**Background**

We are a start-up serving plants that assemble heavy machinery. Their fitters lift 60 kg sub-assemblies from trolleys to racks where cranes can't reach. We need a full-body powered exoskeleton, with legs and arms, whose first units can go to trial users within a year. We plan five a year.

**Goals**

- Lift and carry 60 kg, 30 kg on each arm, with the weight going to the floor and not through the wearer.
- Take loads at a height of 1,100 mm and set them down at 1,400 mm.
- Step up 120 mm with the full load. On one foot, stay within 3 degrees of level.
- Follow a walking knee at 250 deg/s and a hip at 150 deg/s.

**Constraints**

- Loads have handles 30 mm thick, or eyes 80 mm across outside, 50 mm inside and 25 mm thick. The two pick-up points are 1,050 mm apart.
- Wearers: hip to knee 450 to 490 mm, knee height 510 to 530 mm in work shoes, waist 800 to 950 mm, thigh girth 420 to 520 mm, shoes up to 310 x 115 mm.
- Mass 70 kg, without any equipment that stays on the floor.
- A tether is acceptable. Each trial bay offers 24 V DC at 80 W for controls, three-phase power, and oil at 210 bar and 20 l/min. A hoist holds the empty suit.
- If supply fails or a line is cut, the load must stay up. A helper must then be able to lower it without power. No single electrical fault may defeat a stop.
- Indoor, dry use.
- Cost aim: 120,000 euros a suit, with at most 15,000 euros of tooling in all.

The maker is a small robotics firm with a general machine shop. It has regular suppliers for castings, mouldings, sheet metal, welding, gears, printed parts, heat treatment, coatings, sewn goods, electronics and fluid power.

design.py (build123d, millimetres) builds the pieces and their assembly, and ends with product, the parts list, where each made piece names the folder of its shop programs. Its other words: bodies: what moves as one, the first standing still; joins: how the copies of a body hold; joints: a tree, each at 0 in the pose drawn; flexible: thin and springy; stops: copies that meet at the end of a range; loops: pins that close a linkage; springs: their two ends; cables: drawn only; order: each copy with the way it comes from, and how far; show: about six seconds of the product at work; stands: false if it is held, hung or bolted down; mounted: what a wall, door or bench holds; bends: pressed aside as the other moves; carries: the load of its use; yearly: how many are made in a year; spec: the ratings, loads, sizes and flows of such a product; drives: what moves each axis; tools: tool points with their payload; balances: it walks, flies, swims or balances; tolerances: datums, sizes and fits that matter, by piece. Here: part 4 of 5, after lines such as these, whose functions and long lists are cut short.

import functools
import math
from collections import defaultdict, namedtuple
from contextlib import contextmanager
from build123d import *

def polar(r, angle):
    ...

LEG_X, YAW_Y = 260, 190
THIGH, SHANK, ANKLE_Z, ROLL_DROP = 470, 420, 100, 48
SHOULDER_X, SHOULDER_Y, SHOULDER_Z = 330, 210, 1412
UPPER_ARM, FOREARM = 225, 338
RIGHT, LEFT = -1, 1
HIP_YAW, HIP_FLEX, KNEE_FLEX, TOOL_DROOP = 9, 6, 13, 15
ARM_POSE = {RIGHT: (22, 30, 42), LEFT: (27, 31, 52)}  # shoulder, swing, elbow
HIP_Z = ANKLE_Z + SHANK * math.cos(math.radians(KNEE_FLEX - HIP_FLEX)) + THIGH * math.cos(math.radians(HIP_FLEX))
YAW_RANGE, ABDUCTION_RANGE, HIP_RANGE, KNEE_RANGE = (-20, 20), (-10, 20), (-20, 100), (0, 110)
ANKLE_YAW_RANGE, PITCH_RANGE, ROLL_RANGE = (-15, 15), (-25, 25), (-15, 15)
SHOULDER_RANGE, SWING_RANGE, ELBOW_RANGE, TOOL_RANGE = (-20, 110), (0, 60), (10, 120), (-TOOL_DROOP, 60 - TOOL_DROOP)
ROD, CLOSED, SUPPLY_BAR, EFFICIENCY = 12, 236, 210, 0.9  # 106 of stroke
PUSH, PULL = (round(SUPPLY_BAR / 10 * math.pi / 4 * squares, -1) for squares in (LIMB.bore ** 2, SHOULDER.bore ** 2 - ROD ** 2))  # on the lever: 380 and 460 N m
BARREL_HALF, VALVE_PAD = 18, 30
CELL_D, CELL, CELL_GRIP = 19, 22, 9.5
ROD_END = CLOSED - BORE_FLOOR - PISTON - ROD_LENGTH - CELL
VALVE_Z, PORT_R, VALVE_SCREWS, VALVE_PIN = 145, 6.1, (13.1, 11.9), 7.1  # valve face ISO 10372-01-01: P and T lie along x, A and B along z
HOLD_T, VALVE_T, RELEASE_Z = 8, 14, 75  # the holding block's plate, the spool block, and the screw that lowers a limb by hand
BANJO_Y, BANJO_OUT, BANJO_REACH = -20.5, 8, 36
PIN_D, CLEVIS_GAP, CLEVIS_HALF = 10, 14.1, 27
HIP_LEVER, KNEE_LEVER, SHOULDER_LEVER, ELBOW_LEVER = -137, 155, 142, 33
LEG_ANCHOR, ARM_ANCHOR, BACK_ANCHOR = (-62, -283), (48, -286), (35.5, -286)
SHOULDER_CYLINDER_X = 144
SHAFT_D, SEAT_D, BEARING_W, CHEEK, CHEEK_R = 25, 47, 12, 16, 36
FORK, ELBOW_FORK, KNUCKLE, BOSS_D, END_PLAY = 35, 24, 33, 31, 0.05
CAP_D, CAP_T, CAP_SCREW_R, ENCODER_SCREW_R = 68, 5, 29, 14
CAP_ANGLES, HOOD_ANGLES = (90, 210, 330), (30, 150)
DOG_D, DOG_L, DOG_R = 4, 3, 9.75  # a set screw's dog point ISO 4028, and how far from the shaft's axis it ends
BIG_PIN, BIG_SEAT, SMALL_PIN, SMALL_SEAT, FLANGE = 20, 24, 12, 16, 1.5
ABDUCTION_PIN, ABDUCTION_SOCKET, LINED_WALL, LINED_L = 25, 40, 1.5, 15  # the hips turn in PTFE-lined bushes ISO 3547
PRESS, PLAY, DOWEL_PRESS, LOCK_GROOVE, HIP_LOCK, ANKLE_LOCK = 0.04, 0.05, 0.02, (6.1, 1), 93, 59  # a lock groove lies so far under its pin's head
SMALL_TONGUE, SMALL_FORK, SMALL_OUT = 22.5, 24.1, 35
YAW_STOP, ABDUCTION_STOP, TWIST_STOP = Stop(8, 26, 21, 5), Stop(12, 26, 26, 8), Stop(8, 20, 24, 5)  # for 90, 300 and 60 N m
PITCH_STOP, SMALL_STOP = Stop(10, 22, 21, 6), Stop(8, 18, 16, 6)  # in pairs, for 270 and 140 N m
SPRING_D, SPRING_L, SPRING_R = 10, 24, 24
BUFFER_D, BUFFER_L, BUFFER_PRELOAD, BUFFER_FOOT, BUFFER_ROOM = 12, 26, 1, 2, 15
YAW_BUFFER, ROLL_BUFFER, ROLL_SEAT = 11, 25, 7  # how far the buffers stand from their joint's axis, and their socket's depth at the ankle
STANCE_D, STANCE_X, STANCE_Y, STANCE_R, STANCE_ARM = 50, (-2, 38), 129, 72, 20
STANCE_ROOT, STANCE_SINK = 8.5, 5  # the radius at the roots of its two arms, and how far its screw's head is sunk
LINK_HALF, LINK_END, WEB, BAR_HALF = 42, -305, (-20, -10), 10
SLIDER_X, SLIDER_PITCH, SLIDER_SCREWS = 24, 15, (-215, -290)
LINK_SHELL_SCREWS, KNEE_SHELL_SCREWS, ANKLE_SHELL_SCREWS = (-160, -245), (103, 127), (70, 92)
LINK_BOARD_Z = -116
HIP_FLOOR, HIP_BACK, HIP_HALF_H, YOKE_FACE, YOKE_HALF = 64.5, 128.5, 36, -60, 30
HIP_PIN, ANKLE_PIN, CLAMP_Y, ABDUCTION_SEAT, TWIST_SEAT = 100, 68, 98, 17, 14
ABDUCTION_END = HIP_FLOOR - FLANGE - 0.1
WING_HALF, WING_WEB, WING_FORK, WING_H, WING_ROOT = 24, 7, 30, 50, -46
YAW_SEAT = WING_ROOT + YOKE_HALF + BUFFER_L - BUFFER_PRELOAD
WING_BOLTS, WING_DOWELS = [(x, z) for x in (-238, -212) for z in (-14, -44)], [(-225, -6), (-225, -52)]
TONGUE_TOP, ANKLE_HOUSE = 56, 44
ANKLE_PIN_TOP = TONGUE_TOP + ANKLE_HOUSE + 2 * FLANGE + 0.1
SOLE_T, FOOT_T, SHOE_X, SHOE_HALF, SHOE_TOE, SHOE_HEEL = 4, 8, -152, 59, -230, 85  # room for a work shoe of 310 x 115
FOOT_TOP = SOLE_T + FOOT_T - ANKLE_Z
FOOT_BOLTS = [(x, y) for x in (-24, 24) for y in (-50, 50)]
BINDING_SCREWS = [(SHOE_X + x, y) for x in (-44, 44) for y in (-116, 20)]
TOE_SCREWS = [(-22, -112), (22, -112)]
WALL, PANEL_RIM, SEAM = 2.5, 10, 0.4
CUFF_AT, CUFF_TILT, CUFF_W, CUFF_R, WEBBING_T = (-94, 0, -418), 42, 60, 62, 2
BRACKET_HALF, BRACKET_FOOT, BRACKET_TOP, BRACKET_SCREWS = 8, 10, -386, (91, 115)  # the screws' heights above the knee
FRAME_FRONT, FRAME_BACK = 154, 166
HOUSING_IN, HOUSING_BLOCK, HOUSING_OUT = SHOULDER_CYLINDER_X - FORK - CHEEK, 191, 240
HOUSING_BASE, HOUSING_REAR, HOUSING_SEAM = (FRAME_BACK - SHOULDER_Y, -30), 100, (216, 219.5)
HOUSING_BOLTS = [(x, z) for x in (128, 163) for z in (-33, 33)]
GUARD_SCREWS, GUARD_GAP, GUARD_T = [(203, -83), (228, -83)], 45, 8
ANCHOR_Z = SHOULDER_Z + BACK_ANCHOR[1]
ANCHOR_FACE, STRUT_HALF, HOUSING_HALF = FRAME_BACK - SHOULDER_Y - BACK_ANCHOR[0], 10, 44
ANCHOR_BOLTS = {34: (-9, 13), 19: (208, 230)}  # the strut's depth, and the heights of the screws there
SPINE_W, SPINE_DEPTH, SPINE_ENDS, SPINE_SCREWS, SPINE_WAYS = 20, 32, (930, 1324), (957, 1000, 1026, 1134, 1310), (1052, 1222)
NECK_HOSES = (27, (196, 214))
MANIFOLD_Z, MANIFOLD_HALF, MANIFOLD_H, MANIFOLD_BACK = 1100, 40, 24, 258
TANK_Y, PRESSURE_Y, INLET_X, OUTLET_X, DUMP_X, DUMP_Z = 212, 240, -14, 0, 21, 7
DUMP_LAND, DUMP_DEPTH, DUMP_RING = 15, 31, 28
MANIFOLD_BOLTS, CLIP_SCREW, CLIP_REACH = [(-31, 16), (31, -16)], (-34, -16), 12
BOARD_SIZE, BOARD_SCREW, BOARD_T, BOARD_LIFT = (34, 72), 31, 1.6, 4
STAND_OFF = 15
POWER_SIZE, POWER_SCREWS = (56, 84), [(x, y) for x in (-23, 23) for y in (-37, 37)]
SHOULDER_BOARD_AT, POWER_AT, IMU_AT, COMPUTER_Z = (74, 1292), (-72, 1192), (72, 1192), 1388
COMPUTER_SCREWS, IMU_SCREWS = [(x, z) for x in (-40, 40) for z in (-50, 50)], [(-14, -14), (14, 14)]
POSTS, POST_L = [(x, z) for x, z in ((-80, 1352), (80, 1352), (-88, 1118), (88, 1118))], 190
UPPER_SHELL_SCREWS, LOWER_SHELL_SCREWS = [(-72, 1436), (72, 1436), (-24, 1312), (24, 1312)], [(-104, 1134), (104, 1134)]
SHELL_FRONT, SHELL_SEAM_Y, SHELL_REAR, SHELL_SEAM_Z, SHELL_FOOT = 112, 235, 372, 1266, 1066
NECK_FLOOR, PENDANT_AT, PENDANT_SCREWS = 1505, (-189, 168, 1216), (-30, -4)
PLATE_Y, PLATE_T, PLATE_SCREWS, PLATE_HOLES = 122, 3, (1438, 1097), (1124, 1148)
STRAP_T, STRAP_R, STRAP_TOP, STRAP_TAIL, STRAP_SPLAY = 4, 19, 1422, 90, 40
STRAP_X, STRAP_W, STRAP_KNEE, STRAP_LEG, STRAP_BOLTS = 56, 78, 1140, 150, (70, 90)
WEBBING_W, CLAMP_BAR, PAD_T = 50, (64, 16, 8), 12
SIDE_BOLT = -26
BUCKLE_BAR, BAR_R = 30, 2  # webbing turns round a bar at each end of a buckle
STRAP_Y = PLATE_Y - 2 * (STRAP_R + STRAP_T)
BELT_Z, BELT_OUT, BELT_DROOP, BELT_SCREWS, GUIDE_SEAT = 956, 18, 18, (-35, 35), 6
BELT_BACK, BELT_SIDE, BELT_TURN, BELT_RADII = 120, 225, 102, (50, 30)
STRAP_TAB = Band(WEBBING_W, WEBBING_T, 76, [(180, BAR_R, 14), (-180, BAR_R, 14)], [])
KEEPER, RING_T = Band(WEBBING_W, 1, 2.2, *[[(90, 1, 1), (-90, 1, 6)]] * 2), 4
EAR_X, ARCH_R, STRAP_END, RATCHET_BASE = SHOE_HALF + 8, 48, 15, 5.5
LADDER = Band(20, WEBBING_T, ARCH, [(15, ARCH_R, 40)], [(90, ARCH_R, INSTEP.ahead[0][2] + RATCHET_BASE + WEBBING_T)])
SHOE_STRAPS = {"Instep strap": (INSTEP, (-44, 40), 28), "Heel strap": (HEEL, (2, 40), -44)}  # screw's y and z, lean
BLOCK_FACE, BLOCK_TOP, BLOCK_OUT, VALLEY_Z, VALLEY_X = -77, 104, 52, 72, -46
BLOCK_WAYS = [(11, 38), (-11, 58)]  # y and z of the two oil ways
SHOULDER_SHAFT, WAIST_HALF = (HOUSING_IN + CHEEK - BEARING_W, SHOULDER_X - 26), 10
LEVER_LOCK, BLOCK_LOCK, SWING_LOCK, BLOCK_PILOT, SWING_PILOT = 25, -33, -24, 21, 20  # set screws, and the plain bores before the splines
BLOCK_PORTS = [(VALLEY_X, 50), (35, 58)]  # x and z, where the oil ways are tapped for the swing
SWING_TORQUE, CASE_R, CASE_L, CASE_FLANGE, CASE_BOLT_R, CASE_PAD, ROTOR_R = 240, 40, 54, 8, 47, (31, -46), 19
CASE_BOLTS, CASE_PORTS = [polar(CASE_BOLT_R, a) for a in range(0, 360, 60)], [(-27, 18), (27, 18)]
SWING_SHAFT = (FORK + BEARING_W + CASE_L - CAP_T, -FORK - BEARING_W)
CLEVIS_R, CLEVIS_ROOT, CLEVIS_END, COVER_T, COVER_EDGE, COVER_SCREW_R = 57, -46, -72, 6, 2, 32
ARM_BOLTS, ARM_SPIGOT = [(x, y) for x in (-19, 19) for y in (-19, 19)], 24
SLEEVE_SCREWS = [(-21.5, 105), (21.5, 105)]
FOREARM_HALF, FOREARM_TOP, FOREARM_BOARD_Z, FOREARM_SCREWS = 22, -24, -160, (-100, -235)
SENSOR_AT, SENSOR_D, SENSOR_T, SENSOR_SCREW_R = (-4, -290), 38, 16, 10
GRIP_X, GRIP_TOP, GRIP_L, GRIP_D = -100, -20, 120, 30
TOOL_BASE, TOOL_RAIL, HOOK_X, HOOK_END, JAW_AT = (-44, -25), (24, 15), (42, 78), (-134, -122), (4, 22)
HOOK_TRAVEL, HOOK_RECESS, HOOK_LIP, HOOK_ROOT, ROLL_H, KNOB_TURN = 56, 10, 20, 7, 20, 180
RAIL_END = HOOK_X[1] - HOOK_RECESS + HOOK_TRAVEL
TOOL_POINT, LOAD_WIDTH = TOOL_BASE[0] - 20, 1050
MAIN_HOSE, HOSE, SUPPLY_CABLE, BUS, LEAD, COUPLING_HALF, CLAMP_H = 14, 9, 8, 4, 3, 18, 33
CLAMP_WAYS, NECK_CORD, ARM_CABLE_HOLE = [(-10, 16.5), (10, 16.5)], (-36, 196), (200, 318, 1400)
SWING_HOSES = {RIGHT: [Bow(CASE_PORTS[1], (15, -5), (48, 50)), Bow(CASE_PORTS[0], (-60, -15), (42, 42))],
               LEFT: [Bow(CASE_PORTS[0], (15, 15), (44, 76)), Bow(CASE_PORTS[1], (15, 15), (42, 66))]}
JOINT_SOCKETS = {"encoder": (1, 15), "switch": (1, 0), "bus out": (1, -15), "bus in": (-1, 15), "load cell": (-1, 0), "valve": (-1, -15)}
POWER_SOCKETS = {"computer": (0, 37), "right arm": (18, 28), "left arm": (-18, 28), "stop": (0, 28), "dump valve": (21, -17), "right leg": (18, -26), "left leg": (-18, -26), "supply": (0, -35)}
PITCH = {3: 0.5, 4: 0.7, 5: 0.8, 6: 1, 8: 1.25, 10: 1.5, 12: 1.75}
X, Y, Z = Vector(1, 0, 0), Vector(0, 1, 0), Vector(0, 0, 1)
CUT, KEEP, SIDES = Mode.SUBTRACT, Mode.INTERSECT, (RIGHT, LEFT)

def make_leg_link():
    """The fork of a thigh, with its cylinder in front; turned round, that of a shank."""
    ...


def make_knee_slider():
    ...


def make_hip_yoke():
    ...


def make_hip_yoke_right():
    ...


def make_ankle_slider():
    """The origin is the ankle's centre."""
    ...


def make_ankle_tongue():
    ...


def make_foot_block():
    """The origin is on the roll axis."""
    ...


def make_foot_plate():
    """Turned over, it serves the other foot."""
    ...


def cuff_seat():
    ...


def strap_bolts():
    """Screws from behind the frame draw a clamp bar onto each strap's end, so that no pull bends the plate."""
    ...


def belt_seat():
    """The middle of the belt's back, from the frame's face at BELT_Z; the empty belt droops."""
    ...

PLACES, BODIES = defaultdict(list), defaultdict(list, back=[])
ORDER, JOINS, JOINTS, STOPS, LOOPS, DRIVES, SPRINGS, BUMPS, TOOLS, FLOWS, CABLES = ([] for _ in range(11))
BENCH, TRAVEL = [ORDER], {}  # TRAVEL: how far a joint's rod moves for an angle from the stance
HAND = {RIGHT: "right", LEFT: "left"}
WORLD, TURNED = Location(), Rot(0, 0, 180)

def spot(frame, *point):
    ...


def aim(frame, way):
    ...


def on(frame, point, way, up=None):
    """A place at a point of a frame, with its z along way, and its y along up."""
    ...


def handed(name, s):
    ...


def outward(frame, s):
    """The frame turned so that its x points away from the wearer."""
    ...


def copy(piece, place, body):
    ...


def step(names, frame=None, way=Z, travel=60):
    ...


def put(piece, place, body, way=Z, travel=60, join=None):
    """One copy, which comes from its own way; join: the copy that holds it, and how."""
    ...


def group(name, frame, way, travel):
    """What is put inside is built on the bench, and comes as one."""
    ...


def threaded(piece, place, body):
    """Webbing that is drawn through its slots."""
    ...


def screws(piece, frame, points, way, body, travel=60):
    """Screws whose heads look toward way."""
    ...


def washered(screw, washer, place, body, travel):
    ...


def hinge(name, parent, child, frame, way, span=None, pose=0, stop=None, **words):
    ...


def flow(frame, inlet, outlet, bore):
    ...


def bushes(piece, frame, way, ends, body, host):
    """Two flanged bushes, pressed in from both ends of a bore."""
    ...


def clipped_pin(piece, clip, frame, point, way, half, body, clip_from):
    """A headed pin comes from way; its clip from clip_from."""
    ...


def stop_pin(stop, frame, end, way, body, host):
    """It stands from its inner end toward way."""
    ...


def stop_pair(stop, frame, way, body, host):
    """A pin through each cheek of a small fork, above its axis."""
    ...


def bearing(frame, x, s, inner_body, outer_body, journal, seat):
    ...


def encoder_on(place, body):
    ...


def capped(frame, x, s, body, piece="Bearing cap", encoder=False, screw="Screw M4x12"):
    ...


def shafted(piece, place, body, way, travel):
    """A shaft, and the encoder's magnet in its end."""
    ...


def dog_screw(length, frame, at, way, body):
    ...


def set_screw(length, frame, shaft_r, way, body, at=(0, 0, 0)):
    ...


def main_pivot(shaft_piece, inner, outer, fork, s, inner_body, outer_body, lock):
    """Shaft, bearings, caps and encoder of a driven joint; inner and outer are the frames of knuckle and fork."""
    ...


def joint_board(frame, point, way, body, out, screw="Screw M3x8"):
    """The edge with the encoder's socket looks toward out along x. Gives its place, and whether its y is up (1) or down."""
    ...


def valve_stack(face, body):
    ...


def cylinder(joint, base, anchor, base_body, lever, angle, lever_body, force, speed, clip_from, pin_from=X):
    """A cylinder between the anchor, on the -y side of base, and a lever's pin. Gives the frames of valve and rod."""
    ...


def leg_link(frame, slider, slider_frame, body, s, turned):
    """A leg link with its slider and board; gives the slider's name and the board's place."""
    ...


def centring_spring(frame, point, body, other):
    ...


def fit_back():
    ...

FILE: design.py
def fit_leg(s):
    side = HAND[s]
    yoke_body, block_body, thigh_body, shank_body, tongue_body, fork_body, foot_body = (f"{side} {n}" for n in ("yoke", "hip block", "thigh", "shank", "ankle tongue", "ankle fork", "foot"))
    wing_frame = outward(Pos(s * LEG_X, YAW_Y, HIP_Z), s)
    yaw = Pos(s * LEG_X, YAW_Y, HIP_Z) * Rot(0, 0, HIP_YAW)
    hip = yaw * Pos(0, -YAW_Y, 0)
    thigh = hip * Rot(-HIP_FLEX, 0, 0)
    knee = thigh * Pos(0, 0, -THIGH)
    shank = knee * Rot(KNEE_FLEX, 0, 0)
    ankle = shank * Pos(0, 0, -SHANK)
    foot = ankle * Rot(HIP_FLEX - KNEE_FLEX, 0, 0)
    roll = foot * Pos(0, 0, -ROLL_DROP)

    # Hip rotation
    wing = put("Pelvis wing", wing_frame, "back", Y * s)
    screws("Screw M8x60", wing_frame, [(x, s * WING_HALF, z) for x, z in WING_BOLTS], Y * s, "back", 80)
    buffers = [put("Buffer", on(wing_frame, (WING_ROOT - YAW_SEAT, k * YAW_BUFFER, 0), X), "back", travel=90, join=(wing, "glue")) for k in SIDES]
    tongue, lock_r = WING_FORK - FLANGE - 0.1, (BIG_PIN - PLAY) / 2 - LOCK_GROOVE[1]
    with group(yoke_body, wing_frame, X, 90):
        yoke = put(handed("Hip yoke", s), yaw, yoke_body)
        bushes("Rotation bush", yaw, Z, (-tongue, tongue), yoke_body, yoke)
        abduction_stop = stop_pin(ABDUCTION_STOP, yaw, (0, YOKE_FACE + ABDUCTION_SEAT, -ABDUCTION_STOP.r), -Y, yoke_body, yoke)
        put("Abduction pin", on(hip, (0, ABDUCTION_END, 0), -Y), yoke_body, join=(yoke, "press"))
        set_screw(16, yaw, (ABDUCTION_PIN + PRESS) / 2 - LOCK_GROOVE[1], X * s, yoke_body, (0, YOKE_FACE + ABDUCTION_SOCKET / 2, 0))
    put("Hip pin", wing_frame * Pos(0, 0, WING_H), "back", travel=120)
    set_screw(12, wing_frame, lock_r, X, "back", (0, 0, WING_H - HIP_LOCK))
    yaw_stop = stop_pin(YAW_STOP, wing_frame, (-YAW_STOP.r, 0, WING_H - YAW_STOP.length), Z, "back", wing)
    BUMPS.extend([b, yoke] for b in buffers)
    other = HAND[-s]
    aside = {"after": {f"{other} hip abduction": ABDUCTION_RANGE[1]}}  # the other leg steps out of the way first
    hinge(f"{side} hip rotation", "back", yoke_body, yaw, Z, YAW_RANGE, HIP_YAW, (yaw_stop, yoke), **aside)

    # Hip abduction
    step([centring_spring(yaw, (0, YOKE_FACE - FLANGE / 2, SPRING_R), yoke_body, block_body)], yaw, -Y, 30)
    with group(block_body, hip, -Y, 100):
        block = put(handed("Hip block", s), hip, block_body)
        bushes("Abduction bush", hip, Y, (HIP_FLOOR, HIP_BACK), block_body, block)
        BENCH[-1][-2] = {"put": BENCH[-1][-2]["put"], "path": [aim(hip, Y * -20), aim(hip, Z * 70)]}
        stance = on(hip, (s * STANCE_X[1], STANCE_Y, -STANCE_R), X * -s)
        BUMPS.append([put("Stance spring", stance, block_body), yoke])
        screws("Screw M8x25", stance, [(0, 0, STANCE_SINK - STANCE_ARM)], -Z, block_body)
        put("Hose clamp", hip * Pos(0, CLAMP_Y, HIP_HALF_H), block_body)
        screws("Screw M6x45", hip, [(0, CLAMP_Y, HIP_HALF_H + CLAMP_H)], Z, block_body)
    put("Keeper washer", on(hip, (0, ABDUCTION_END, 0), -Y, Z), yoke_body, Y)
    screws("Screw M10x16", hip, [(0, ABDUCTION_END - 2.5, 0)], -Y, yoke_body, 140)
    hinge(f"{side} hip abduction", yoke_body, block_body, hip, Y * -s, ABDUCTION_RANGE, 0, (abduction_stop, block), **aside)

    # Hip and knee
    with group(thigh_body, thigh, -Z, 120):
        _, thigh_board = leg_link(thigh, lambda f: put("Knee slider", f, thigh_body, Y), knee, thigh_body, s, False)
    main_pivot("Main shaft", hip, thigh, FORK, s, block_body, thigh_body, (20, Z, (s * SLIDER_X, 0, 0)))
    hinge(f"{side} hip", block_body, thigh_body, hip, -X, HIP_RANGE, HIP_FLEX)
    with group(shank_body, shank, -Z, 120):
        with group(f"{side} ankle yaw", ankle, -Y, 60):
            slider = put("Ankle slider", ankle, shank_body)
            foot_face = TONGUE_TOP + FLANGE
            bushes("Big bush", ankle, Z, (foot_face, foot_face + ANKLE_HOUSE), shank_body, slider)
            step([centring_spring(ankle, (0, -SPRING_R, TONGUE_TOP + FLANGE / 2), shank_body, tongue_body)], ankle, -Z, 30)
            with group(tongue_body, ankle, -Z, 40):
                ankle_tongue = put("Ankle tongue", ankle, tongue_body)
                bushes("Small bush", ankle, X, (-SMALL_TONGUE, SMALL_TONGUE), tongue_body, ankle_tongue)
                ankle_stop = stop_pin(TWIST_STOP, ankle, (0, TWIST_STOP.r, TONGUE_TOP - TWIST_SEAT), Z, tongue_body, ankle_tongue)
            put("Ankle pin", ankle * Pos(0, 0, ANKLE_PIN_TOP), tongue_body, travel=220)
            set_screw(16, ankle, lock_r, X, tongue_body, (0, 0, ANKLE_PIN_TOP - ANKLE_LOCK))
        built = BENCH[-1][-2:]
        del BENCH[-1][-2:]
        _, shank_board = leg_link(shank, lambda f: BENCH[-1].extend(built), ankle, shank_body, s, True)
    main_pivot("Main shaft", knee, shank, FORK, s, thigh_body, shank_body, (16, -Y, (0, 0, 0)))
    hinge(f"{side} knee", thigh_body, shank_body, knee, X, KNEE_RANGE, KNEE_FLEX)
    hinge(f"{side} ankle yaw", shank_body, tongue_body, ankle, Z, ANKLE_YAW_RANGE, 0, (ankle_stop, slider))
    hip_cylinder = cylinder(f"{side} hip", thigh, LEG_ANCHOR, thigh_body, hip, HIP_LEVER, block_body, PUSH, 150, Vector(0, -1, 1).normalized())
    knee_cylinder = cylinder(f"{side} knee", shank * TURNED, LEG_ANCHOR, shank_body, knee, KNEE_LEVER, thigh_body, PUSH, 250, Y)

    # Ankle and foot
    with group(fork_body, foot, -Z, 60):
        fork = put("Ankle fork", foot, fork_body)
        bushes("Small bush", roll, Y, (-SMALL_TONGUE, SMALL_TONGUE), fork_body, fork)
    clipped_pin("Pivot pin", "Clip 9", foot, (0, 0, 0), X, SMALL_OUT, fork_body, -Y)
    pitch_stop = stop_pair(PITCH_STOP, foot, X, fork_body, fork)
    hinge(f"{side} ankle pitch", tongue_body, fork_body, ankle, -X, PITCH_RANGE, KNEE_FLEX - HIP_FLEX, (pitch_stop, ankle_tongue), holds_by="load")  # free between its stops: the wearer's foot and the floor move it
    deck = foot * Pos(0, 0, FOOT_TOP)
    shoe = deck * Pos(s * SHOE_X, 0, 0)
    flat = lambda top, t: deck * (Pos(0, 0, top - t) if s == LEFT else Pos(0, 0, top) * Rot(0, 180, 0))
    with group(foot_body, foot, -Z, 60):
        plate = put("Foot plate", flat(0, FOOT_T), foot_body)
        put("Sole", flat(-FOOT_T, SOLE_T), foot_body, Z * -s, 20, (plate, "glue"))
        foot_block = put("Foot block", roll, foot_body)
        screws("Screw M6x16", deck, [(x, y, 8) for x, y in FOOT_BOLTS], Z, foot_body)
        for k in SIDES:
            BUMPS.append([put("Buffer", roll * Pos(k * ROLL_BUFFER, 0, BUFFER_PRELOAD - BUFFER_L), foot_body, join=(foot_block, "glue")), fork])
        binding = put("Shoe binding", shoe, foot_body)
        screws("Button screw M4x10", deck, [(s * x, y, 3) for x, y in BINDING_SCREWS], Z, foot_body, 140)
        put("Sole sensor", shoe * Pos(0, 0, 3), foot_body, join=(binding, "glue"))
        BENCH[-1][-1] = {"put": BENCH[-1][-1]["put"], "path": [aim(shoe, Z * 12), aim(shoe, Y * -300)]}
        for piece, (sizes, at, lean) in SHOE_STRAPS.items():
            ears = [on(shoe, (k * EAR_X, *at), X * k) for k in SIDES]
            for ear in ears:
                put("Insert M5", ear, foot_body, travel=12, join=(binding, "press"))
            over = outward(shoe * Pos(0, *at) * Rot(lean, 0, 0), s) * Pos(0, 0, WEBBING_T + ARCH_R + sizes.ahead[0][2] - STRAP_END) * Rot(180, 0, 0)
            with group(f"{side} {piece.lower()}", over, -Z, 60):
                put(piece, over, foot_body)
                if piece == "Instep strap":
                    put("Ratchet buckle", over * Rot(180, 0, 0), foot_body)
                    washered("Button screw M4x8", "Washer M4", over * Pos(0, 0, WEBBING_T), foot_body, 20)
                    threaded("Ladder strap", over * Pos(0, 0, -RATCHET_BASE - LADDER.t), foot_body)
            for ear in ears:
                washered("Button screw M5x10", "Strap washer", ear * Pos(0, 0, WEBBING_T), foot_body, 14)
    clipped_pin("Pivot pin", "Clip 9", roll, (0, 0, 0), -Y, SMALL_OUT, foot_body, Z)
    roll_stop = stop_pair(SMALL_STOP, roll, Y, foot_body, foot_block)
    hinge(f"{side} ankle roll", fork_body, foot_body, roll, Y, ROLL_RANGE, 0, (roll_stop, fork))
    put("Toe cover", deck, foot_body, -Y, 120)
    screws("Screw M4x12", deck, [(x, y, 5) for x, y in TOE_SCREWS], Z, foot_body, 70)

    put("Cuff bracket", outward(thigh, s), thigh_body, -X)
    screws("Screw M6x20", outward(thigh, s), [(-KNUCKLE - BRACKET_FOOT, 0, z - THIGH) for z in BRACKET_SCREWS], -X, thigh_body)

    # Shells: the lower ones first, since they tuck into the upper
    for name, frame, body, seat, heights in (("Lower thigh", thigh, thigh_body, KNUCKLE, [z - THIGH for z in KNEE_SHELL_SCREWS]), ("Upper thigh", thigh, thigh_body, LINK_HALF, LINK_SHELL_SCREWS),
                                             ("Lower shank", shank, shank_body, KNUCKLE, [z - SHANK for z in ANKLE_SHELL_SCREWS]), ("Upper shank", shank, shank_body, LINK_HALF, LINK_SHELL_SCREWS)):
        for kind, k in (("shell", s), ("panel", -s)):
            if (name, kind) == ("Upper thigh", "panel"):
                with group(f"{side} thigh panel", frame, X * k, 60):
                    panel = put(handed("Upper thigh panel", s), frame, body)
                    put(handed("Thigh cheek", s), frame, body, X * s, 30, (panel, "glue"))
            else:
                put(handed(f"{name} {kind}", s), frame, body, X * k, 160 if k == s else 60)
            raised = BRACKET_FOOT * ((name, kind) == ("Lower thigh", "panel"))
            screws("Screw M4x10", frame, [(k * (seat + raised + 4), 0, z) for z in heights], X * k, body)
    for piece, frame, body in (("Hip hood", outward(thigh, s), thigh_body), ("Hip hood", outward(thigh, -s), thigh_body), ("Knee guard", outward(shank, s), shank_body)):
        put(piece, frame, body, X)
        screws("Screw M4x8", frame, [(FORK + CHEEK + CAP_T + 4, *polar(CAP_SCREW_R, a)) for a in HOOD_ANGLES], X, body)
    cuff = on(outward(thigh, s) * cuff_seat(), (0, 0, 0), Y, Z)
    threaded("Thigh strap", cuff, thigh_body)
    screws("Button screw M4x10", cuff, [(0, 0, WEBBING_T)], Z, thigh_body, 30)
    return dict(hip=hip, thigh=thigh, knee=knee, shank=shank, ankle=ankle, shoe=shoe, hip_cylinder=hip_cylinder, knee_cylinder=knee_cylinder, thigh_board=thigh_board, shank_board=shank_board)


def fit_arm(s):
    side = HAND[s]
    block_body, arm_body, forearm_body, tool_body, hook_body, knob_body = (f"{side} {n}" for n in ("shoulder block", "upper arm", "forearm", "tool", "hook", "knob"))
    flex, swing, bend = ARM_POSE[s]
    line = Pos(0, SHOULDER_Y, SHOULDER_Z)
    turning = line * Rot(-flex, 0, 0)
    lever = turning * Pos(s * SHOULDER_CYLINDER_X, 0, 0)
    shoulder = turning * Pos(s * SHOULDER_X, 0, 0)
    clevis = shoulder * Rot(0, -s * swing, 0)
    elbow = clevis * Pos(0, 0, -UPPER_ARM)
    forearm = elbow * Rot(-bend, 0, 0)
    wrist = forearm * Pos(0, 0, -FOREARM)
    tool = wrist * Rot(TOOL_DROOP, 0, 0)

    # Shoulder
    housing = put(handed("Shoulder housing", s), line, "back", Y, 100)
    screws("Button screw M8x25", line, [(s * x, HOUSING_BASE[1], z) for x, z in HOUSING_BOLTS], Y, "back", 100)
    anchor = Pos(s * SHOULDER_CYLINDER_X, SHOULDER_Y + BACK_ANCHOR[0], ANCHOR_Z)
    put("Cylinder anchor", anchor, "back", Y)
    for depth, row in ANCHOR_BOLTS.items():
        screws(f"Screw M8x{depth + 11}", anchor, [(0, ANCHOR_FACE + depth, z) for z in row], Y, "back", 100)
    put("Shaft spacer", on(turning, (s * (HOUSING_OUT - CHEEK), 0, 0), X * s), block_body, travel=90)
    put("Shoulder lever", lever, block_body, Y, 90)
    shaft_name = shafted("Shoulder shaft", turning * Plane((s * SHOULDER_SHAFT[0], 0, 0), Y, X * -s).location, block_body, -Z, 230)
    dog_screw(12, lever, (-s * LEVER_LOCK, 0, 0), Y, block_body)
    sleeve = put("Journal sleeve", on(line, (s * (HOUSING_IN + CHEEK), 0, 0), X * -s), block_body, travel=30, join=(shaft_name, "press"))
    bearing(line, s * (HOUSING_IN + CHEEK), -s, block_body, "back", sleeve, housing)
    capped(line, s * HOUSING_IN, -s, "back", encoder=True)
    bearing(line, s * (HOUSING_OUT - CHEEK), s, block_body, "back", shaft_name, housing)
    capped(line, s * HOUSING_OUT, s, "back", "Ring cap", screw="Button screw M4x12")
    put(handed("Shoulder block", s), shoulder, block_body, X * s)
    dog_screw(20, shoulder, (s * BLOCK_LOCK, 0, 0), -Y, block_body)
    for (y, z), (u, v) in zip(BLOCK_WAYS, BLOCK_PORTS):
        put("Hose fitting", on(shoulder, (s * VALLEY_X, y, VALLEY_Z), Z), block_body)
        put("Hose fitting", on(shoulder, (s * BLOCK_OUT, y, z), X * s), block_body)
        for outlet in ((s * (BLOCK_OUT - 9), y, z), (s * u, KNUCKLE - 8, v)):
            flow(shoulder, (s * VALLEY_X, y, VALLEY_Z - 8), outlet, 4)
    hinge(f"{side} shoulder", "back", block_body, shoulder, -X, SHOULDER_RANGE, flex)
    shoulder_cylinder = cylinder(f"{side} shoulder", line * Pos(s * SHOULDER_CYLINDER_X, 0, 0) * TURNED, (-BACK_ANCHOR[0], BACK_ANCHOR[1]), "back", lever, SHOULDER_LEVER, block_body, PULL, 90, Vector(0, 1, 1).normalized(), X * -s)

    # Swing
    with group(arm_body, clevis, -Z, 130):
        put("Upper arm", elbow, arm_body)
        clevis_name = put("Shoulder clevis", clevis, arm_body, travel=20)
        screws("Screw M6x30", clevis, [(x, y, CLEVIS_ROOT - 7) for x, y in ARM_BOLTS], Z, arm_body, 150)
    across = clevis * Rot(0, 0, 90)
    journal = shafted("Swing shaft", shoulder * Plane.ZX.offset(SWING_SHAFT[0]).location, block_body, Z, 170)
    dog_screw(20, shoulder, (0, SWING_LOCK, 0), X * s, block_body)
    sleeve = put("Journal sleeve", on(shoulder, (0, -FORK, 0), -Y), block_body, travel=30, join=(journal, "press"))
    for k, seat in zip(SIDES, (sleeve, journal)):
        bearing(across, k * FORK, k, block_body, arm_body, seat, clevis_name)
    case = clevis * Pos(0, FORK + CHEEK, 0)
    actuator = [copy("Actuator case", case, arm_body), copy("Actuator rotor", shoulder * Pos(0, FORK + CHEEK, 0), block_body)]
    step(actuator, case, Y, 70)
    screws("Screw M6x16", case, [(u, CASE_FLANGE, v) for u, v in CASE_BOLTS], Y, arm_body, 70)
    encoder_on(on(case, (0, CASE_L, 0), Y, Z), arm_body)
    swing_valve = on(case, (0, *CASE_PAD), X * s, Z) * Pos(0, VALVE_PAD, -VALVE_Z)
    valve_stack(swing_valve, arm_body)
    upright, banjos = Vector(aim(case.inverse() * shoulder, Z)), []
    for (x, z), ((u, v), leans, _) in zip(BLOCK_PORTS, SWING_HOSES[s]):
        fixed = on(shoulder, (s * x, KNUCKLE, z), Y, Z) * Rot(0, 0, s * leans[0])
        swivel = on(case, (s * u, CASE_L, v), Y, upright) * Rot(0, 0, s * leans[1])
        put("Single banjo", fixed, block_body, travel=20)
        put("Swivel banjo", swivel, arm_body, travel=20)
        banjos.append((fixed, swivel))
    cover = clevis * Pos(0, -FORK - CHEEK, 0)
    put("Shoulder cover", cover, arm_body, -Y, 30)
    screws("Screw M4x10", cover, [(u, 3 - COVER_T, v) for u, v in (polar(COVER_SCREW_R, a) for a in range(0, 360, 90))], -Y, arm_body, 30)
    hinge(f"{side} shoulder swing", block_body, arm_body, shoulder, Y * -s, SWING_RANGE, swing)
    DRIVES.append({"joint": f"{side} shoulder swing", "by": actuator[::-1], "rated": round(EFFICIENCY * SWING_TORQUE), "peak": SWING_TORQUE, "speed": 90})
    guard = HOUSING_REAR + GUARD_GAP
    screws("Guard spacer", line, [(s * x, guard, z) for x, z in GUARD_SCREWS], Y, "back")
    put("Shoulder guard", line * (Plane((0, guard + GUARD_T, 0), X, -Y) if s == LEFT else Plane((0, guard, 0), -X, Y)).location, "back", Z * -s)
    screws("Screw M6x65", line, [(s * x, guard + GUARD_T, z) for x, z in GUARD_SCREWS], Y, "back", 80)

    for k in SIDES:
        put("Upper arm sleeve", outward(elbow, k), arm_body, X, 50)
        screws("Screw M4x10", outward(elbow, k), [(32, *at) for at in SLEEVE_SCREWS], X, arm_body, 30)

    # Elbow and tool
    with group(forearm_body, elbow, -Y, 120):
        forearm_name = put("Forearm", forearm, forearm_body)
        bushes("Small bush", wrist, X, (-SMALL_TONGUE, SMALL_TONGUE), forearm_body, forearm_name)
        forearm_board = joint_board(forearm, (0, -BOARD_LIFT, FOREARM_BOARD_Z), -Y, forearm_body, -s)
    main_pivot("Elbow shaft", forearm, elbow, ELBOW_FORK, -s, forearm_body, arm_body, (10, -Y, (0, 0, 0)))
    hinge(f"{side} elbow", arm_body, forearm_body, elbow, -X, ELBOW_RANGE, bend)
    elbow_cylinder = cylinder(f"{side} elbow", forearm * TURNED, (-ARM_ANCHOR[0], ARM_ANCHOR[1]), forearm_body, elbow, ELBOW_LEVER, arm_body, PUSH, 90, Vector(0, 1, -3).normalized())
    put("Forearm cover", forearm, forearm_body, -Y, 70)
    screws("Screw M4x10", forearm, [(0, FOREARM_TOP - 4, z) for z in FOREARM_SCREWS], -Y, forearm_body, 30)
    body_frame = outward(tool, s)
    tool_name = put("Tool body", body_frame, tool_body, -Z)
    clipped_pin("Pivot pin", "Clip 9", body_frame, (0, 0, 0), X, SMALL_OUT, tool_body, -Z)
    tool_stop = stop_pair(SMALL_STOP, body_frame, X, tool_body, tool_name)
    hinge(f"{side} tool", forearm_body, tool_body, wrist, -X, TOOL_RANGE, -TOOL_DROOP, (tool_stop, forearm_name))
    stud = put("Ball stud", on(tool, (0, 0, TOOL_BASE[0]), -Z), tool_body, travel=30)
    with group(hook_body, tool, X * s, 130):
        hook = put(handed("Load hook", s), tool, hook_body)
        put("Jaw roll", tool * Pos(s * JAW_AT[0], JAW_AT[1], HOOK_END[1]), hook_body, travel=20)
        screws("Button screw M8x25", tool, [(s * JAW_AT[0], JAW_AT[1], HOOK_END[0])], -Z, hook_body, 40)
    rail_end = on(body_frame, (RAIL_END, 0, TOOL_BASE[0] + TOOL_RAIL[1] / 2), X)
    washer = put("Stop washer", rail_end, tool_body, travel=20)
    screws("Button screw M8x16", rail_end, [(0, 0, 2)], Z, tool_body, 30)
    seat = on(tool, (s * (HOOK_X[0] + 14), -TOOL_RAIL[0] / 2 - 16, TOOL_BASE[0] + TOOL_RAIL[1] / 2), -Y, Z)
    knob = put("Wing knob", seat, knob_body, travel=30)
    travel = [SMALL_OUT - HOOK_X[0], HOOK_TRAVEL]
    JOINTS.append({"name": hook_body, "type": "slide", "on": tool_body, "moves": hook_body, "at": spot(seat, 0, 0, -TOOL_RAIL[0] / 2 - 16), "axis": aim(body_frame, X), "range": travel, "holds_by": [knob, tool_name], "after": {knob_body: KNOB_TURN}})
    JOINTS.append({"name": knob_body, "type": "screw", "on": hook_body, "moves": knob_body, "at": spot(seat, 0, 0, 0), "axis": aim(seat, Z), "pitch": PITCH[8], "range": [0, KNOB_TURN]})
    STOPS.extend({"joint": hook_body, "at": at, "between": [hook, other]} for at, other in zip(travel, (tool_name, washer)))
    TOOLS.append({"on": stud, "at": spot(tool, 0, 0, TOOL_POINT), "payload_kg": 30})

    # Grip
    put("Force sensor", on(forearm, (-s * CLEVIS_HALF, *SENSOR_AT), X * -s, Y), forearm_body, travel=30)
    screws("Screw M5x60", forearm, [(s * CLEVIS_HALF, SENSOR_AT[0] + k * SENSOR_SCREW_R, SENSOR_AT[1]) for k in SIDES], X * s, forearm_body, 70)
    bracket = forearm * Pos(-s * (CLEVIS_HALF + SENSOR_T), 0, SENSOR_AT[1]) * Rot(0, 90 - 90 * s, 0)
    put("Grip bracket", bracket, forearm_body, -X, 30)
    screws("Screw M4x16", bracket, [(-10, SENSOR_AT[0], k * SENSOR_SCREW_R) for k in SIDES], -X, forearm_body, 90)
    grip = on(forearm, (s * GRIP_X, GRIP_TOP + GRIP_L, SENSOR_AT[1]), -Y, -Z)
    with group(f"{side} grip", forearm, X * -s, 50):
        put("Grip", grip, forearm_body)
        put("Grip button", on(grip, (0, GRIP_D / 2 + 1, GRIP_L - 25), Y), forearm_body, travel=30)
    screws("Screw M6x20", grip, [(0, 0, -10)], -Z, forearm_body, 30)
    screws("Screw M6x16", grip, [(0, 0, GRIP_L + 10)], Z, forearm_body, 30)
    return dict(block=shoulder, case=case, swing_valve=swing_valve, banjos=banjos, clevis=clevis, elbow=elbow, forearm=forearm, grip=grip, shoulder_cylinder=shoulder_cylinder, elbow_cylinder=elbow_cylinder, forearm_board=forearm_board)


def fit_pack():
    rear = lambda x, z: on(WORLD, (x, FRAME_BACK, z), Y, Z)
    manifold = Pos(0, 0, MANIFOLD_Z)
    with group("manifold", WORLD, Y, 160):
        put("Manifold", manifold, "back")
        for s in SIDES:
            for y in (TANK_Y, PRESSURE_Y):
                put("Double banjo", on(manifold, (s * MANIFOLD_HALF, y, 0), X * s, Z), "back", travel=20)
        put("Inlet filter", on(manifold, (INLET_X, PRESSURE_Y, -MANIFOLD_H), -Z), "back", travel=20)
        put("Return coupling", on(manifold, (OUTLET_X, TANK_Y, -MANIFOLD_H), -Z), "back", travel=20)
        put("Accumulator", on(manifold, (0, PRESSURE_Y, MANIFOLD_H), Z), "back", travel=20)
    screws("Screw M6x100", manifold, [(x, MANIFOLD_BACK, z) for x, z in MANIFOLD_BOLTS], Y, "back", 120)
    cartridge = on(manifold, (DUMP_X, MANIFOLD_BACK, DUMP_Z), Y)
    with group("dump valve", cartridge, Z, 60):
        put("Dump valve", cartridge, "back")
        put("Nose seal", cartridge * Pos(0, 0, -DUMP_RING), "back", -Z, 20)
    clip = on(manifold, (CLIP_SCREW[0], MANIFOLD_BACK, CLIP_SCREW[1]), Y, Z)
    put("Cable clip", clip, "back")
    screws("Screw M4x8", clip, [(0, 0, 1.8)], Z, "back")
    for s in SIDES:
        flow(manifold, (INLET_X, PRESSURE_Y, 11 - MANIFOLD_H), (s * (MANIFOLD_HALF - 8), PRESSURE_Y, 0), 4)
        flow(manifold, (s * (MANIFOLD_HALF - 8), TANK_Y, 0), (OUTLET_X, TANK_Y, 11 - MANIFOLD_H), 6)
    for piece, at, holes, screw, t in (("Computer", (0, COMPUTER_Z), COMPUTER_SCREWS, "Screw M4x12", 3), ("Inertial unit", IMU_AT, IMU_SCREWS, "Screw M3x8", 3), ("Power board", POWER_AT, POWER_SCREWS, "Screw M3x8", BOARD_T)):
        put(piece, rear(*at), "back", travel=200)
        screws(screw, WORLD, [(at[0] + x, FRAME_BACK + t, at[1] + z) for x, z in holes], Y, "back", 200)
    decks = ((FRAME_BACK, "Stand-off"), (FRAME_BACK + BOARD_T + STAND_OFF, "Screw M3x8"))  # the swing's board stands on the shoulder's
    boards = {s: [joint_board(WORLD, (s * SHOULDER_BOARD_AT[0], y, SHOULDER_BOARD_AT[1]), Y, "back", s, screw) for y, screw in decks] for s in SIDES}
    screws("Cover post", WORLD, [(x, FRAME_BACK, z) for x, z in POSTS], Y, "back", 200)
    shells = {}
    for name, holes in (("Lower back shell", LOWER_SHELL_SCREWS), ("Upper back shell", UPPER_SHELL_SCREWS)):
        with group(name.lower(), WORLD, -Y, 140):
            shells[name] = put(name, WORLD, "back")
            if holes is LOWER_SHELL_SCREWS:
                put("Pendant", Pos(*PENDANT_AT), "back", -X)
                screws("Button screw M4x16", Pos(*PENDANT_AT), [(10, 0, z) for z in PENDANT_SCREWS], X, "back", 22)
        screws("Button screw M4x10", WORLD, [(x, FRAME_FRONT - WALL, z) for x, z in holes], -Y, "back")
    facing = lambda x, y, z, turn=0: on(WORLD, (x, y, z), -Y, Z) * Rot(0, 0, turn)
    put("Name plate", facing(-86, SHELL_FRONT, 1508), "back", join=(shells["Upper back shell"], "glue"))

    # Harness
    bolts = [(s * x, z) for x, z in strap_bolts() for s in SIDES]
    screws("Plate spacer", WORLD, [(x, PLATE_Y + PLATE_T, z) for x, z in [(0, z) for z in PLATE_SCREWS] + bolts], -Y, "back")
    with group("harness", WORLD, -Y, 120):
        plate = put("Harness plate", facing(0, PLATE_Y + PLATE_T, 0), "back")
        run = facing(0, STRAP_Y + STRAP_T, 0)
        for s in SIDES:
            laid = lambda y, t: facing(0, y, 0) * (WORLD if s == LEFT else Pos(0, 0, t) * Rot(0, 180, 0))
            put("Back pad", laid(PLATE_Y, PAD_T), "back", Z * s, join=(plate, "glue"))
            (top_x, top_z), (x, z) = strap_bolts()
            anchor = facing(s * x, PLATE_Y, z, s * STRAP_SPLAY - 90)
            with group(f"{HAND[s]} shoulder strap", WORLD, -Y, 80):
                strap = put(handed("Shoulder strap", s), run, "back")
                put("Clamp bar", facing(s * top_x, PLATE_Y - STRAP_T, top_z), "back", X, 90)
                webbing = put("Strap facing", laid(STRAP_Y, WEBBING_T), "back", Z * s, 20, (strap, "sew"))
                for piece, z in (("Strap pad", 1310), ("Strap sleeve", 1254)):
                    put(piece, facing(s * STRAP_X, STRAP_Y - WEBBING_T, z), "back", travel=20, join=(webbing, "sew"))
                dx, dz = polar(STRAP_LEG - 54 - 8 * s, STRAP_SPLAY - 90)
                for piece, x, z, lean in (("Strap slide", STRAP_X, 1360, 0), ("D-ring", STRAP_X + 2, 1176, 90 + 90 * s), ("D-ring", STRAP_X + dx, STRAP_KNEE + dz, STRAP_SPLAY * s + 90 + 90 * s)):
                    place = facing(s * x, STRAP_Y - WEBBING_T, z, lean)
                    put(piece, place, "back", travel=20)
                    put("Ring keeper", place * Pos(0, 0, RING_T + KEEPER.t) * Rot(180, 0, 90), "back", -Z, 20, (webbing, "sew"))
            behind = anchor * Pos(STRAP_BOLTS[1] - BAR_R - WEBBING_T, 0, PLATE_Y - STRAP_Y - STRAP_T) * Rot(180, 0, 0)
            put("Belt buckle", behind * Pos(-STRAP_TAB.ahead[0][2] - BUCKLE_BAR, 0, 2 * WEBBING_T + 3 * BAR_R), "back", X, 120)
            JOINS.append([threaded("Strap tab", behind * Pos(-STRAP_TAB.flat / 2, 0, 0), "back"), strap, "sew"])
            threaded("Side strap", anchor * Pos(-SIDE_BOLT, 0, 0), "back")
            put("Clamp bar", anchor * Pos(0, 0, WEBBING_T) * Rot(0, 0, 90 * s), "back", X, 80)
    screws("Button screw M6x40", WORLD, [(0, PLATE_Y, z) for z in PLATE_SCREWS], -Y, "back", 90)
    screws("Screw M6x55", WORLD, [(x, FRAME_BACK, z) for x, z in bolts[:2]], Y, "back", 70)
    for x, z in bolts[2:]:
        washered("Screw M6x55", "Washer M6", rear(x, z), "back", 70)
    for name in ("Lower rear cover", "Upper rear cover"):
        put(name, WORLD, "back", Y, 160)
    screws("Screw M4x10", WORLD, [(x, FRAME_BACK + POST_L + 4, z) for x, z in POSTS], Y, "back", 40)

    # Belt
    waist = Pos(0, FRAME_FRONT, BELT_Z)
    guide = put("Belt guide", waist, "back", -Y)
    put("Insert M5", waist * belt_seat(), "back", travel=30, join=(guide, "press"))
    for x in BELT_SCREWS:
        washered("Button screw M6x16", "Washer M6", on(waist, (x, -GUIDE_SEAT, 0), -Y), "back", 60)
    across = (BELT_RADII[0] - BELT_RADII[1]) * -math.cos(math.radians(BELT_TURN)) + sum(BELT_RADII) + polar(BELT_SIDE, BELT_TURN)[1] + 2 * WEBBING_T + BAR_R
    put("Belt buckle", waist * belt_seat() * Pos(0, 0, across), "back")
    threaded("Waist belt", waist * belt_seat(), "back")
    washered("Button screw M5x10", "Strap washer", waist * belt_seat() * Pos(0, 0, WEBBING_T), "back", 30)
    return boards


fit_back()
LEGS = {s: fit_leg(s) for s in SIDES}
ARMS = {s: fit_arm(s) for s in SIDES}
SHOULDER_BOARDS = fit_pack()


# ================================================================ hoses and cables
def cable(d, *runs, finish="black rubber"):
    """Runs are (body, frame, corners ...). The cable touches each straight between two corners in its middle."""
    corners = [(body, (frame * Pos(*point)).position) for body, frame, *points in runs for point in points]
    through = []
    for k, ((first, a), (last, b)) in enumerate(zip(corners, corners[1:])):
        body, at = (first, a) if k == 0 else (last, b) if k == len(corners) - 2 else (first, (a + b) / 2)
        through.append([body, spot(WORLD, *at), aim(WORLD, (b - a).normalized())])
    CABLES.append({"d": d, "finish": finish, "through": through})


def back(*points):
    return "back", WORLD, *points


def turned_round(run):
    return *run[:2], *run[:1:-1]


def ferrule(joint, cylinder, k, end, straight=30):
    """Into the upper (1) or lower (-1) ferrule of a cylinder's banjo."""
    x, z = k * (BARREL_HALF + BANJO_OUT), VALVE_Z + end * BANJO_REACH
    return joint + " barrel", cylinder[0], (x, BANJO_Y, z + end * straight), (x, BANJO_Y, z)


def gallery(k):
    """The manifold's gallery that serves side k of a cylinder: every valve takes its pressure at +x."""
    return PRESSURE_Y if k == 1 else TANK_Y


def joint_plug(body, board, name, come):
    """Along the edge of a joint board, from above (1) or below (-1), and into a socket."""
    (place, up), (edge, y) = board, JOINT_SOCKETS[name]
    x, z = edge * BOARD_SIZE[0] / 2, BOARD_T + 2.5
    return body, place, (x + edge * 12, y + come * up * 26, z + 3), (x + edge * 12, y, z), (x - edge, y, z)

def power_plug(name):
    x, y = POWER_SOCKETS[name]
    return "back", on(WORLD, (POWER_AT[0], FRAME_BACK, POWER_AT[1]), Y, Z), (x, y, 34), (x, y, BOARD_T + 7)


def valve_lead(k):
    """From side k of the torque motor, down beside the holding block."""
    y = -VALVE_PAD - HOLD_T - VALVE_T - 6
    return (k * 8, y, VALVE_Z), (k * 26, y, VALVE_Z), (k * 26, y + 14, VALVE_Z - 44), (k * 34, -VALVE_PAD - 6, VALVE_Z - 70)


def cylinder_leads(joint, cylinder, k):
    """The first runs of the valve's lead, which leaves on side k, and of the load cell's."""
    valve = joint + " barrel", cylinder[0], *valve_lead(k)
    cell = joint + " rod", cylinder[1], (0, -CELL_D / 2, -ROD_END - CELL / 2), (0, -CELL_D / 2 - 18, -ROD_END - CELL / 2)
    return valve, cell


def lay_leg(s):
    side, leg = HAND[s], LEGS[s]
    block, thigh, shank = ((f"{side} {body}", leg[frame]) for body, frame in (("hip block", "hip"), ("thigh", "thigh"), ("shank", "shank")))
    hip, knee = (f"{side} hip", leg["hip_cylinder"]), (f"{side} knee", leg["knee_cylinder"])
    for (x, z), k in zip(CLAMP_WAYS, SIDES):
        at, y = s * (MANIFOLD_HALF + BANJO_OUT), gallery(k)
        low, rear = (1026, 290) if k == s else (1004, 268)
        cable(HOSE, back((at, y, MANIFOLD_Z - BANJO_REACH), (at, y, low), (s * 150, rear - 10, low)), (*block, (x, rear, 100), (x, 170, 74), *[(x, CLAMP_Y + dy, HIP_HALF_H + z) for dy in (34, 0, -40)], (k * 24, -10, 92), (k * 34, -86, 62)), ferrule(*hip, k, 1, 60))
        # The knee's cylinder is turned round, so the pair crosses in the thigh. This pair serves the three longer thighs; the two shorter take a pair of 450
        down = [(36, -56, -244), (42, -50, -334), (-52, -58, -362)] if k == s else [(40, -60, -244), (66, -56, -326), (-40, -34, -358)]
        cable(HOSE, turned_round(ferrule(*hip, k, -1)), (*thigh, *[(k * x, y, z) for x, y, z in down], (-k * 42, -14, -416)), (*shank, (-k * 39, 66, 2)), ferrule(*knee, k, 1, 45))
    through_spine = [(x, FRAME_BACK + SPINE_DEPTH / 2, SPINE_WAYS[0]) for x in (-60, 60)]
    cable(BUS, turned_round(power_plug(f"{side} leg")), back((-66, 196, 1110), *through_spine[:1 + (s == LEFT)], (s * 150, 222, 1046)), (*block, (-s * 24, 226, 84), (-s * 23, 140, 56), (-s * 23, 90, 48), (-s * 12, 48, 40), (-s * 6, 48, -20)),
          (*thigh, (s * 24, 50, -48), (s * 22, 16, -48), (-s * 28, 14, -48)), joint_plug(thigh[0], leg["thigh_board"], "bus in", 1))
    cable(BUS, turned_round(joint_plug(thigh[0], leg["thigh_board"], "bus out", -1)), (*thigh, (s * 28, 26, -170), (0, 24, -300), (-s * 44, 24, -396)), (*shank, (-s * 50, 60, 2), (-s * 24, 50, -50), (-s * 26, 0, -44)),
          joint_plug(shank[0], leg["shank_board"], "bus in", 1))
    for (body, frame), cylinder, board, out in ((thigh, hip, leg["thigh_board"], s), ((shank[0], shank[1] * TURNED), knee, leg["shank_board"], -s)):
        valve, cell = cylinder_leads(*cylinder, -out)
        socket_z = LINK_BOARD_Z + board[1] * JOINT_SOCKETS["encoder"][1]
        cable(LEAD, (body, frame, (out * 59, 0, -18), (out * 59, 0, -40), (out * 48, 4, -62), (out * 48, 4, socket_z), (out * 26, 2, socket_z), (out * 16, -2, socket_z)))
        cable(LEAD, valve, (body, frame, (-out * 38, -46, -205), (0, -30, -200), (0, 16, -196), (-out * 22, 18, -170)), joint_plug(body, board, "valve", -1))
        cable(LEAD, cell, (body, frame, (-out * 20, -74, -50), (-out * 22, -40, -70), (-out * 24, -8, -60)), joint_plug(body, board, "load cell", 1))
    slack = (-s * 40, -34, -316), (s * 44, -34, -306), (s * 44, -34, -266), (-s * 20, -36, -246), (s * 28, -34, -204)  # for the longest shank
    cable(LEAD, (f"{side} foot", leg["shoe"], (s * 25, 46, 5), (s * 40, 46, 14), (s * 70, 46, 30), (s * 84, 30, 110)), (*shank, (-s * 46, 20, -384), (-s * 46, -30, -350), *slack, (s * 28, -22, -170)),
          joint_plug(shank[0], leg["shank_board"], "switch", -1))


def lay_arm(s):
    side, arm, (board, swing_board) = HAND[s], ARMS[s], SHOULDER_BOARDS[s]
    block, upper, forearm = ((f"{side} {body}", arm[frame]) for body, frame in (("shoulder block", "block"), ("upper arm", "elbow"), ("forearm", "forearm")))
    shoulder, elbow = (f"{side} shoulder", arm["shoulder_cylinder"]), (f"{side} elbow", arm["elbow_cylinder"])
    at, neck = s * (MANIFOLD_HALF + BANJO_OUT), s * NECK_HOSES[0]
    for k, neck_y, (way_y, way_z) in zip((1, -1), NECK_HOSES[1][::-1], BLOCK_WAYS):  # to the inner, then the outer side of the shoulder's cylinder
        y = gallery(k * s)
        between = [(at, y, 1194)] if k == 1 else [(at, y, 1182), (s * 100, y + 46, 1178), (s * 104, 338, 1152), (s * 172, 338, 1152)]
        cable(HOSE, back((at, y, MANIFOLD_Z + BANJO_REACH), *between), ferrule(*shoulder, k * s, -1, 38 if k == 1 else 70))
        between = [(s * 62, 276, 1384), (s * 27, 246, 1412)] if k == 1 else [(s * 120, 316, 1372), (s * 62, 262, 1400), (s * 60, 214, 1428)]
        arch = [(s * 68, neck_y, 1662 + 12 * k), (s * 170, neck_y + 14, 1696 + 12 * k)]
        cable(HOSE, turned_round(ferrule(*shoulder, k * s, 1, 40)), back(*between, (neck, neck_y, 1442), (neck, neck_y, 1481), (neck, neck_y, 1570), *arch),
              (*block, (s * VALLEY_X, way_y, VALLEY_Z + 170 + 10 * k), (s * VALLEY_X, way_y, VALLEY_Z + 56)))
        wide = 8 - 8 * k
        cable(HOSE, (*block, (s * (BLOCK_OUT + 56), way_y, way_z), (s * (BLOCK_OUT + 176 + wide), way_y, way_z), (s * (BLOCK_OUT + 204 + wide), -20, -70)), (*upper, (s * (122 + wide), 30, 10), (s * (wide * 2 + 50), 104, -44)),
              ferrule(*elbow, k * s, 1, 70))
    for (fixed, swivel), bow in zip(arm["banjos"], SWING_HOSES[s]):
        mouth, leaves, enters = ((0, BANJO_REACH + rise, BANJO_OUT) for rise in (0, *bow.rises))
        cable(HOSE, (block[0], fixed, mouth, leaves), (upper[0], swivel, enters, mouth))

    valve, cell = cylinder_leads(*shoulder, s)
    through_spine = [(-36, 206, 1220), *[(x, FRAME_BACK + SPINE_DEPTH / 2, SPINE_WAYS[1]) for x in (-26, 36)]] if s == LEFT else [(-44, 200, 1226)]
    cable(BUS, turned_round(power_plug(f"{side} arm")), back(*through_spine), joint_plug("back", board, "bus in", -1))
    cable(LEAD, back((s * 76, SHOULDER_Y, SHOULDER_Z - 18), (s * 76, SHOULDER_Y, 1366), (s * 100, 190, 1352)), joint_plug("back", board, "encoder", 1))
    cable(LEAD, valve, back((s * 60, 250, 1220), (s * 44, 186, 1230)), joint_plug("back", board, "valve", -1))
    cable(LEAD, cell, back((s * 110, 300, 1340), (s * 60, 260, 1310), (s * 56, 200, 1350)), joint_plug("back", board, "load cell", 1))
    _, y, z = ARM_CABLE_HOLE
    # Behind the housing the arm's leads hang in a loop, which the raised arm draws out
    out_of_pack = lambda dy: back((s * 104, 226 + dy, 1340), (s * 100, 258 + dy, 1400), (s * 104, y + dy, z + 20), (s * 150, y + dy, z), (s * 185, y + dy, z),
                                  (s * 216, y + 4 + dy, z), (s * 212, 334 + dy, 1348), (s * 252, 344 + dy, 1348), (s * 250, 366 + dy, 1404), (s * 282, 384 + dy, 1400))
    cable(BUS, turned_round(joint_plug("back", board, "bus out", -1)), back((s * 100, 204, 1240), (s * 50, 204, 1246)), joint_plug("back", swing_board, "bus in", -1))
    cable(LEAD, turned_round(joint_plug("back", swing_board, "encoder", 1)), out_of_pack(-5), (upper[0], arm["case"], (-s * 70, CASE_L + 40, 0), (-s * 44, CASE_L + 8, -8), (-s * 17, CASE_L + 8, -6)))
    cable(LEAD, turned_round(joint_plug("back", swing_board, "valve", 1)), back((s * 56, 214, 1330)), out_of_pack(-10), (upper[0], arm["swing_valve"], *valve_lead(s)[2::-1]))
    cable(BUS, turned_round(joint_plug("back", swing_board, "bus out", 1)), out_of_pack(0), (*upper, (-s * 20, 150, 200), (0, 130, 120), (s * 10, 60, 104), (s * 30, 54, 60), (s * 60, 50, -6), (s * 52, 0, -56)),
          (*forearm, (s * 22, -8, -60)), joint_plug(forearm[0], arm["forearm_board"], "bus in", 1))

    board = arm["forearm_board"]
    valve, cell = cylinder_leads(*elbow, -s)
    cable(LEAD, (*upper, (-s * 55, 18, 0), (-s * 55, 66, 0)), (*forearm, (-s * 46, 48, -54), (-s * 21, -8, -56)), joint_plug(forearm[0], board, "encoder", 1))
    cable(LEAD, valve, (*forearm, (s * 28, 50, -216), (s * 28, 0, -216)), joint_plug(forearm[0], board, "valve", -1))
    cable(LEAD, cell, (*forearm, (s * 26, 80, -70), (s * 26, 30, -66), (s * 24, -10, -66)), joint_plug(forearm[0], board, "load cell", 1))
    cable(BUS, (*forearm, (-s * 35, SENSOR_AT[0] + 12, SENSOR_AT[1] + 15), (-s * 32, 26, -262), (-s * 27, 24, -236)), joint_plug(forearm[0], board, "bus out", -1))
    cable(LEAD, (forearm[0], arm["grip"], (0, -2, GRIP_L - 25), (0, -44, GRIP_L - 25)), (*forearm, (-s * 44, 52, -244), (-s * 28, 34, -232), (-s * 28, 4, -228)), joint_plug(forearm[0], board, "switch", -1))


def coiled(path, radius, pitch):
    """Corners of a coiled cord that follows a path in the front view."""
    guide, sides = Edge.make_spline([Vector(p) for p in path]), 4
    count = round(guide.length / pitch * sides)
    reach = radius / math.cos(math.pi / sides)
    for k in range(count + 1):
        across = guide.tangent_at(k / count).cross(Y).normalized()
        u, v = polar(reach, 360 * k / sides)
        yield guide.position_at(k / count) + across * u + guide.tangent_at(k / count).cross(across) * v


def lay_pack():
    floor = MAIN_HOSE / 2
    pressure = [(INLET_X, PRESSURE_Y, MANIFOLD_Z - MANIFOLD_H - 64), (-22, PRESSURE_Y, 818)], [(110, PRESSURE_Y, 536), (200, 260, 220), (300, 400, floor), (480, 380, floor), (690, 420, floor)]
    tank = [(OUTLET_X, TANK_Y, MANIFOLD_Z - MANIFOLD_H - 40), (OUTLET_X, TANK_Y, 880), (OUTLET_X, 220, 780)], [(216, 220, 486), (260, 300, 200), (320, 470, floor), (480, 460, floor), (690, 500, floor)]
    for tail, lead in (pressure, tank):  # a short tail on the suit, coupled to the pump's hose
        middle, way = (Vector(tail[-1]) + lead[0]) / 2, (Vector(lead[0]) - tail[-1]).normalized()
        step([copy("Hose coupling", on(WORLD, middle, way), "back")], WORLD, Y, 100)
        cable(MAIN_HOSE, back(*tail, middle - way * COUPLING_HALF))
        cable(MAIN_HOSE, back(middle + way * COUPLING_HALF, *lead))
    clip = CLIP_SCREW[0] - CLIP_REACH, MANIFOLD_BACK + 6
    cable(SUPPLY_CABLE, turned_round(power_plug("supply")), back((-72, 230, 1157), (-66, 270, 1150), (*clip, 1116), (*clip, 1052), (-40, 290, 990), (-36, 246, 830), (-28, 240, 600), (-2, 240, 350), (60, 240, 170), (150, 260, 60), (300, 330, 4), (690, 350, 4)), finish="white plastic")
    x, y, z = PENDANT_AT
    coil = coiled([(-212, 150, 1350), (-200, 150, 1435), (-183, 150, 1531), (-156, 150, 1588), (-122, 150, 1615), (-86, 158, 1598), (-60, 172, 1582)], 9.6, 9.5)
    cable(LEAD, back((x - 34, y, z + 82), (x - 34, y - 10, z + 104), *coil, (*NECK_CORD, 1550), (*NECK_CORD, 1484), (*NECK_CORD, 1452), (-62, 186, 1452), (-62, 200, 1370), (-66, 216, 1280)), power_plug("stop"))
    cable(LEAD, back((DUMP_X, MANIFOLD_BACK + 58, MANIFOLD_Z + DUMP_Z), (DUMP_X, MANIFOLD_BACK + 80, MANIFOLD_Z + DUMP_Z), (0, 330, 1215), (-50, 246, 1236), (-96, 226, 1200)), power_plug("dump valve"))
    cable(SUPPLY_CABLE, back((-20, 186, COMPUTER_Z - 43), (-20, 186, 1300), (-44, 216, 1262)), power_plug("computer"))
    cable(LEAD, back((20, 186, COMPUTER_Z - 43), (20, 186, 1290), (30, 186, 1240), (IMU_AT[0], 176, 1236), (IMU_AT[0], 174, IMU_AT[1] + 18)))


for s in SIDES:
    lay_leg(s)
    lay_arm(s)
lay_pack()


# ================================================================ the product
BLUE, CORAL, RED, SILVER = "#1d3772 paint", "#e0574d paint", "#7c1f24 paint", "#b9bbbf paint"
HARD, BLACK, GREY, BRIGHT = "#7d7862 anodised", "#1e1f22 anodised", "#6c6b6a anodised", "aluminium"
STEEL, CLOTH, RUBBER = "steel", "black fabric", "black rubber"
ACTUATOR = f"hydraulic vane actuator with splined hollow shaft, 60 degrees between its stops, {SWING_TORQUE} N m at 210 bar"
BEARING = "cylindrical roller bearing NJ 1005, 25x47x12, greased, with sealing washers"


def threads(make):
    return [{"male": h.kind == "thread", "d": h.d, "pitch": h.pitch, "from": list(h.at), "to": list(h.at + h.way * h.depth)} for h in getattr(make, "holes", []) if h.pitch]


def made(make, material, finish):
    return {"folder": make.__name__.removeprefix("make_"), "material": material, "finish": finish, **({"threads": threads(make)} if threads(make) else {})}


def dog_point(length):
    return {"bought": f"set screw with dog point ISO 4028 M6x{length}", "finish": "blackened steel", "material": "steel", "threads": [{"male": True, "d": 6, "pitch": PITCH[6], "from": [0, 0, 0], "to": [0, 0, DOG_L - length]}]}


def posed(shoulder=None, elbow=None, hips=(HIP_FLEX,) * 2, knees=(KNEE_FLEX,) * 2, hooks=0, knobs=0):
    """Joint values for a posture that is given in degrees from straight limbs. The swings keep the tools LOAD_WIDTH apart."""
    move, swing = {}, None
    if elbow:
        reach = UPPER_ARM + polar(FOREARM, elbow)[0] + polar(-TOOL_POINT, elbow - TOOL_DROOP)[0]
        swing = round(math.degrees(math.asin((LOAD_WIDTH / 2 - SHOULDER_X) / reach)), 1)
    for s, hip, knee in zip(SIDES, hips, knees):
        arm = [0 if to is None else to - drawn for to, drawn in zip((shoulder, swing, elbow), ARM_POSE[s])]
        move |= {f"{HAND[s]} shoulder swing": arm[1], f"{HAND[s]} hook": hooks, f"{HAND[s]} knob": knobs}
        for name, angle in (("hip", hip - HIP_FLEX), ("knee", knee - KNEE_FLEX), ("shoulder", arm[0]), ("elbow", arm[2])):
            move[f"{HAND[s]} {name} rod"] = TRAVEL[f"{HAND[s]} {name}"](angle)
    return move


if __name__ == "__main__":
    assembly = Compound(children=[
        *[place * make_leg_link() for place in PLACES["Leg link"]],  # Leg link
        *[place * make_knee_slider() for place in PLACES["Knee slider"]],  # Knee slider
        *[place * make_ankle_slider() for place in PLACES["Ankle slider"]],  # Ankle slider
        *[place * make_ankle_tongue() for place in PLACES["Ankle tongue"]],  # Ankle tongue
        *[place * make_foot_block() for place in PLACES["Foot block"]],  # Foot block
        *[place * make_foot_plate() for place in PLACES["Foot plate"]],  # Foot plate
        *[place * make_hip_yoke() for place in PLACES["Hip yoke"]],  # Hip yoke
        *[place * make_hip_yoke_right() for place in PLACES["Hip yoke right"]],  # Hip yoke right
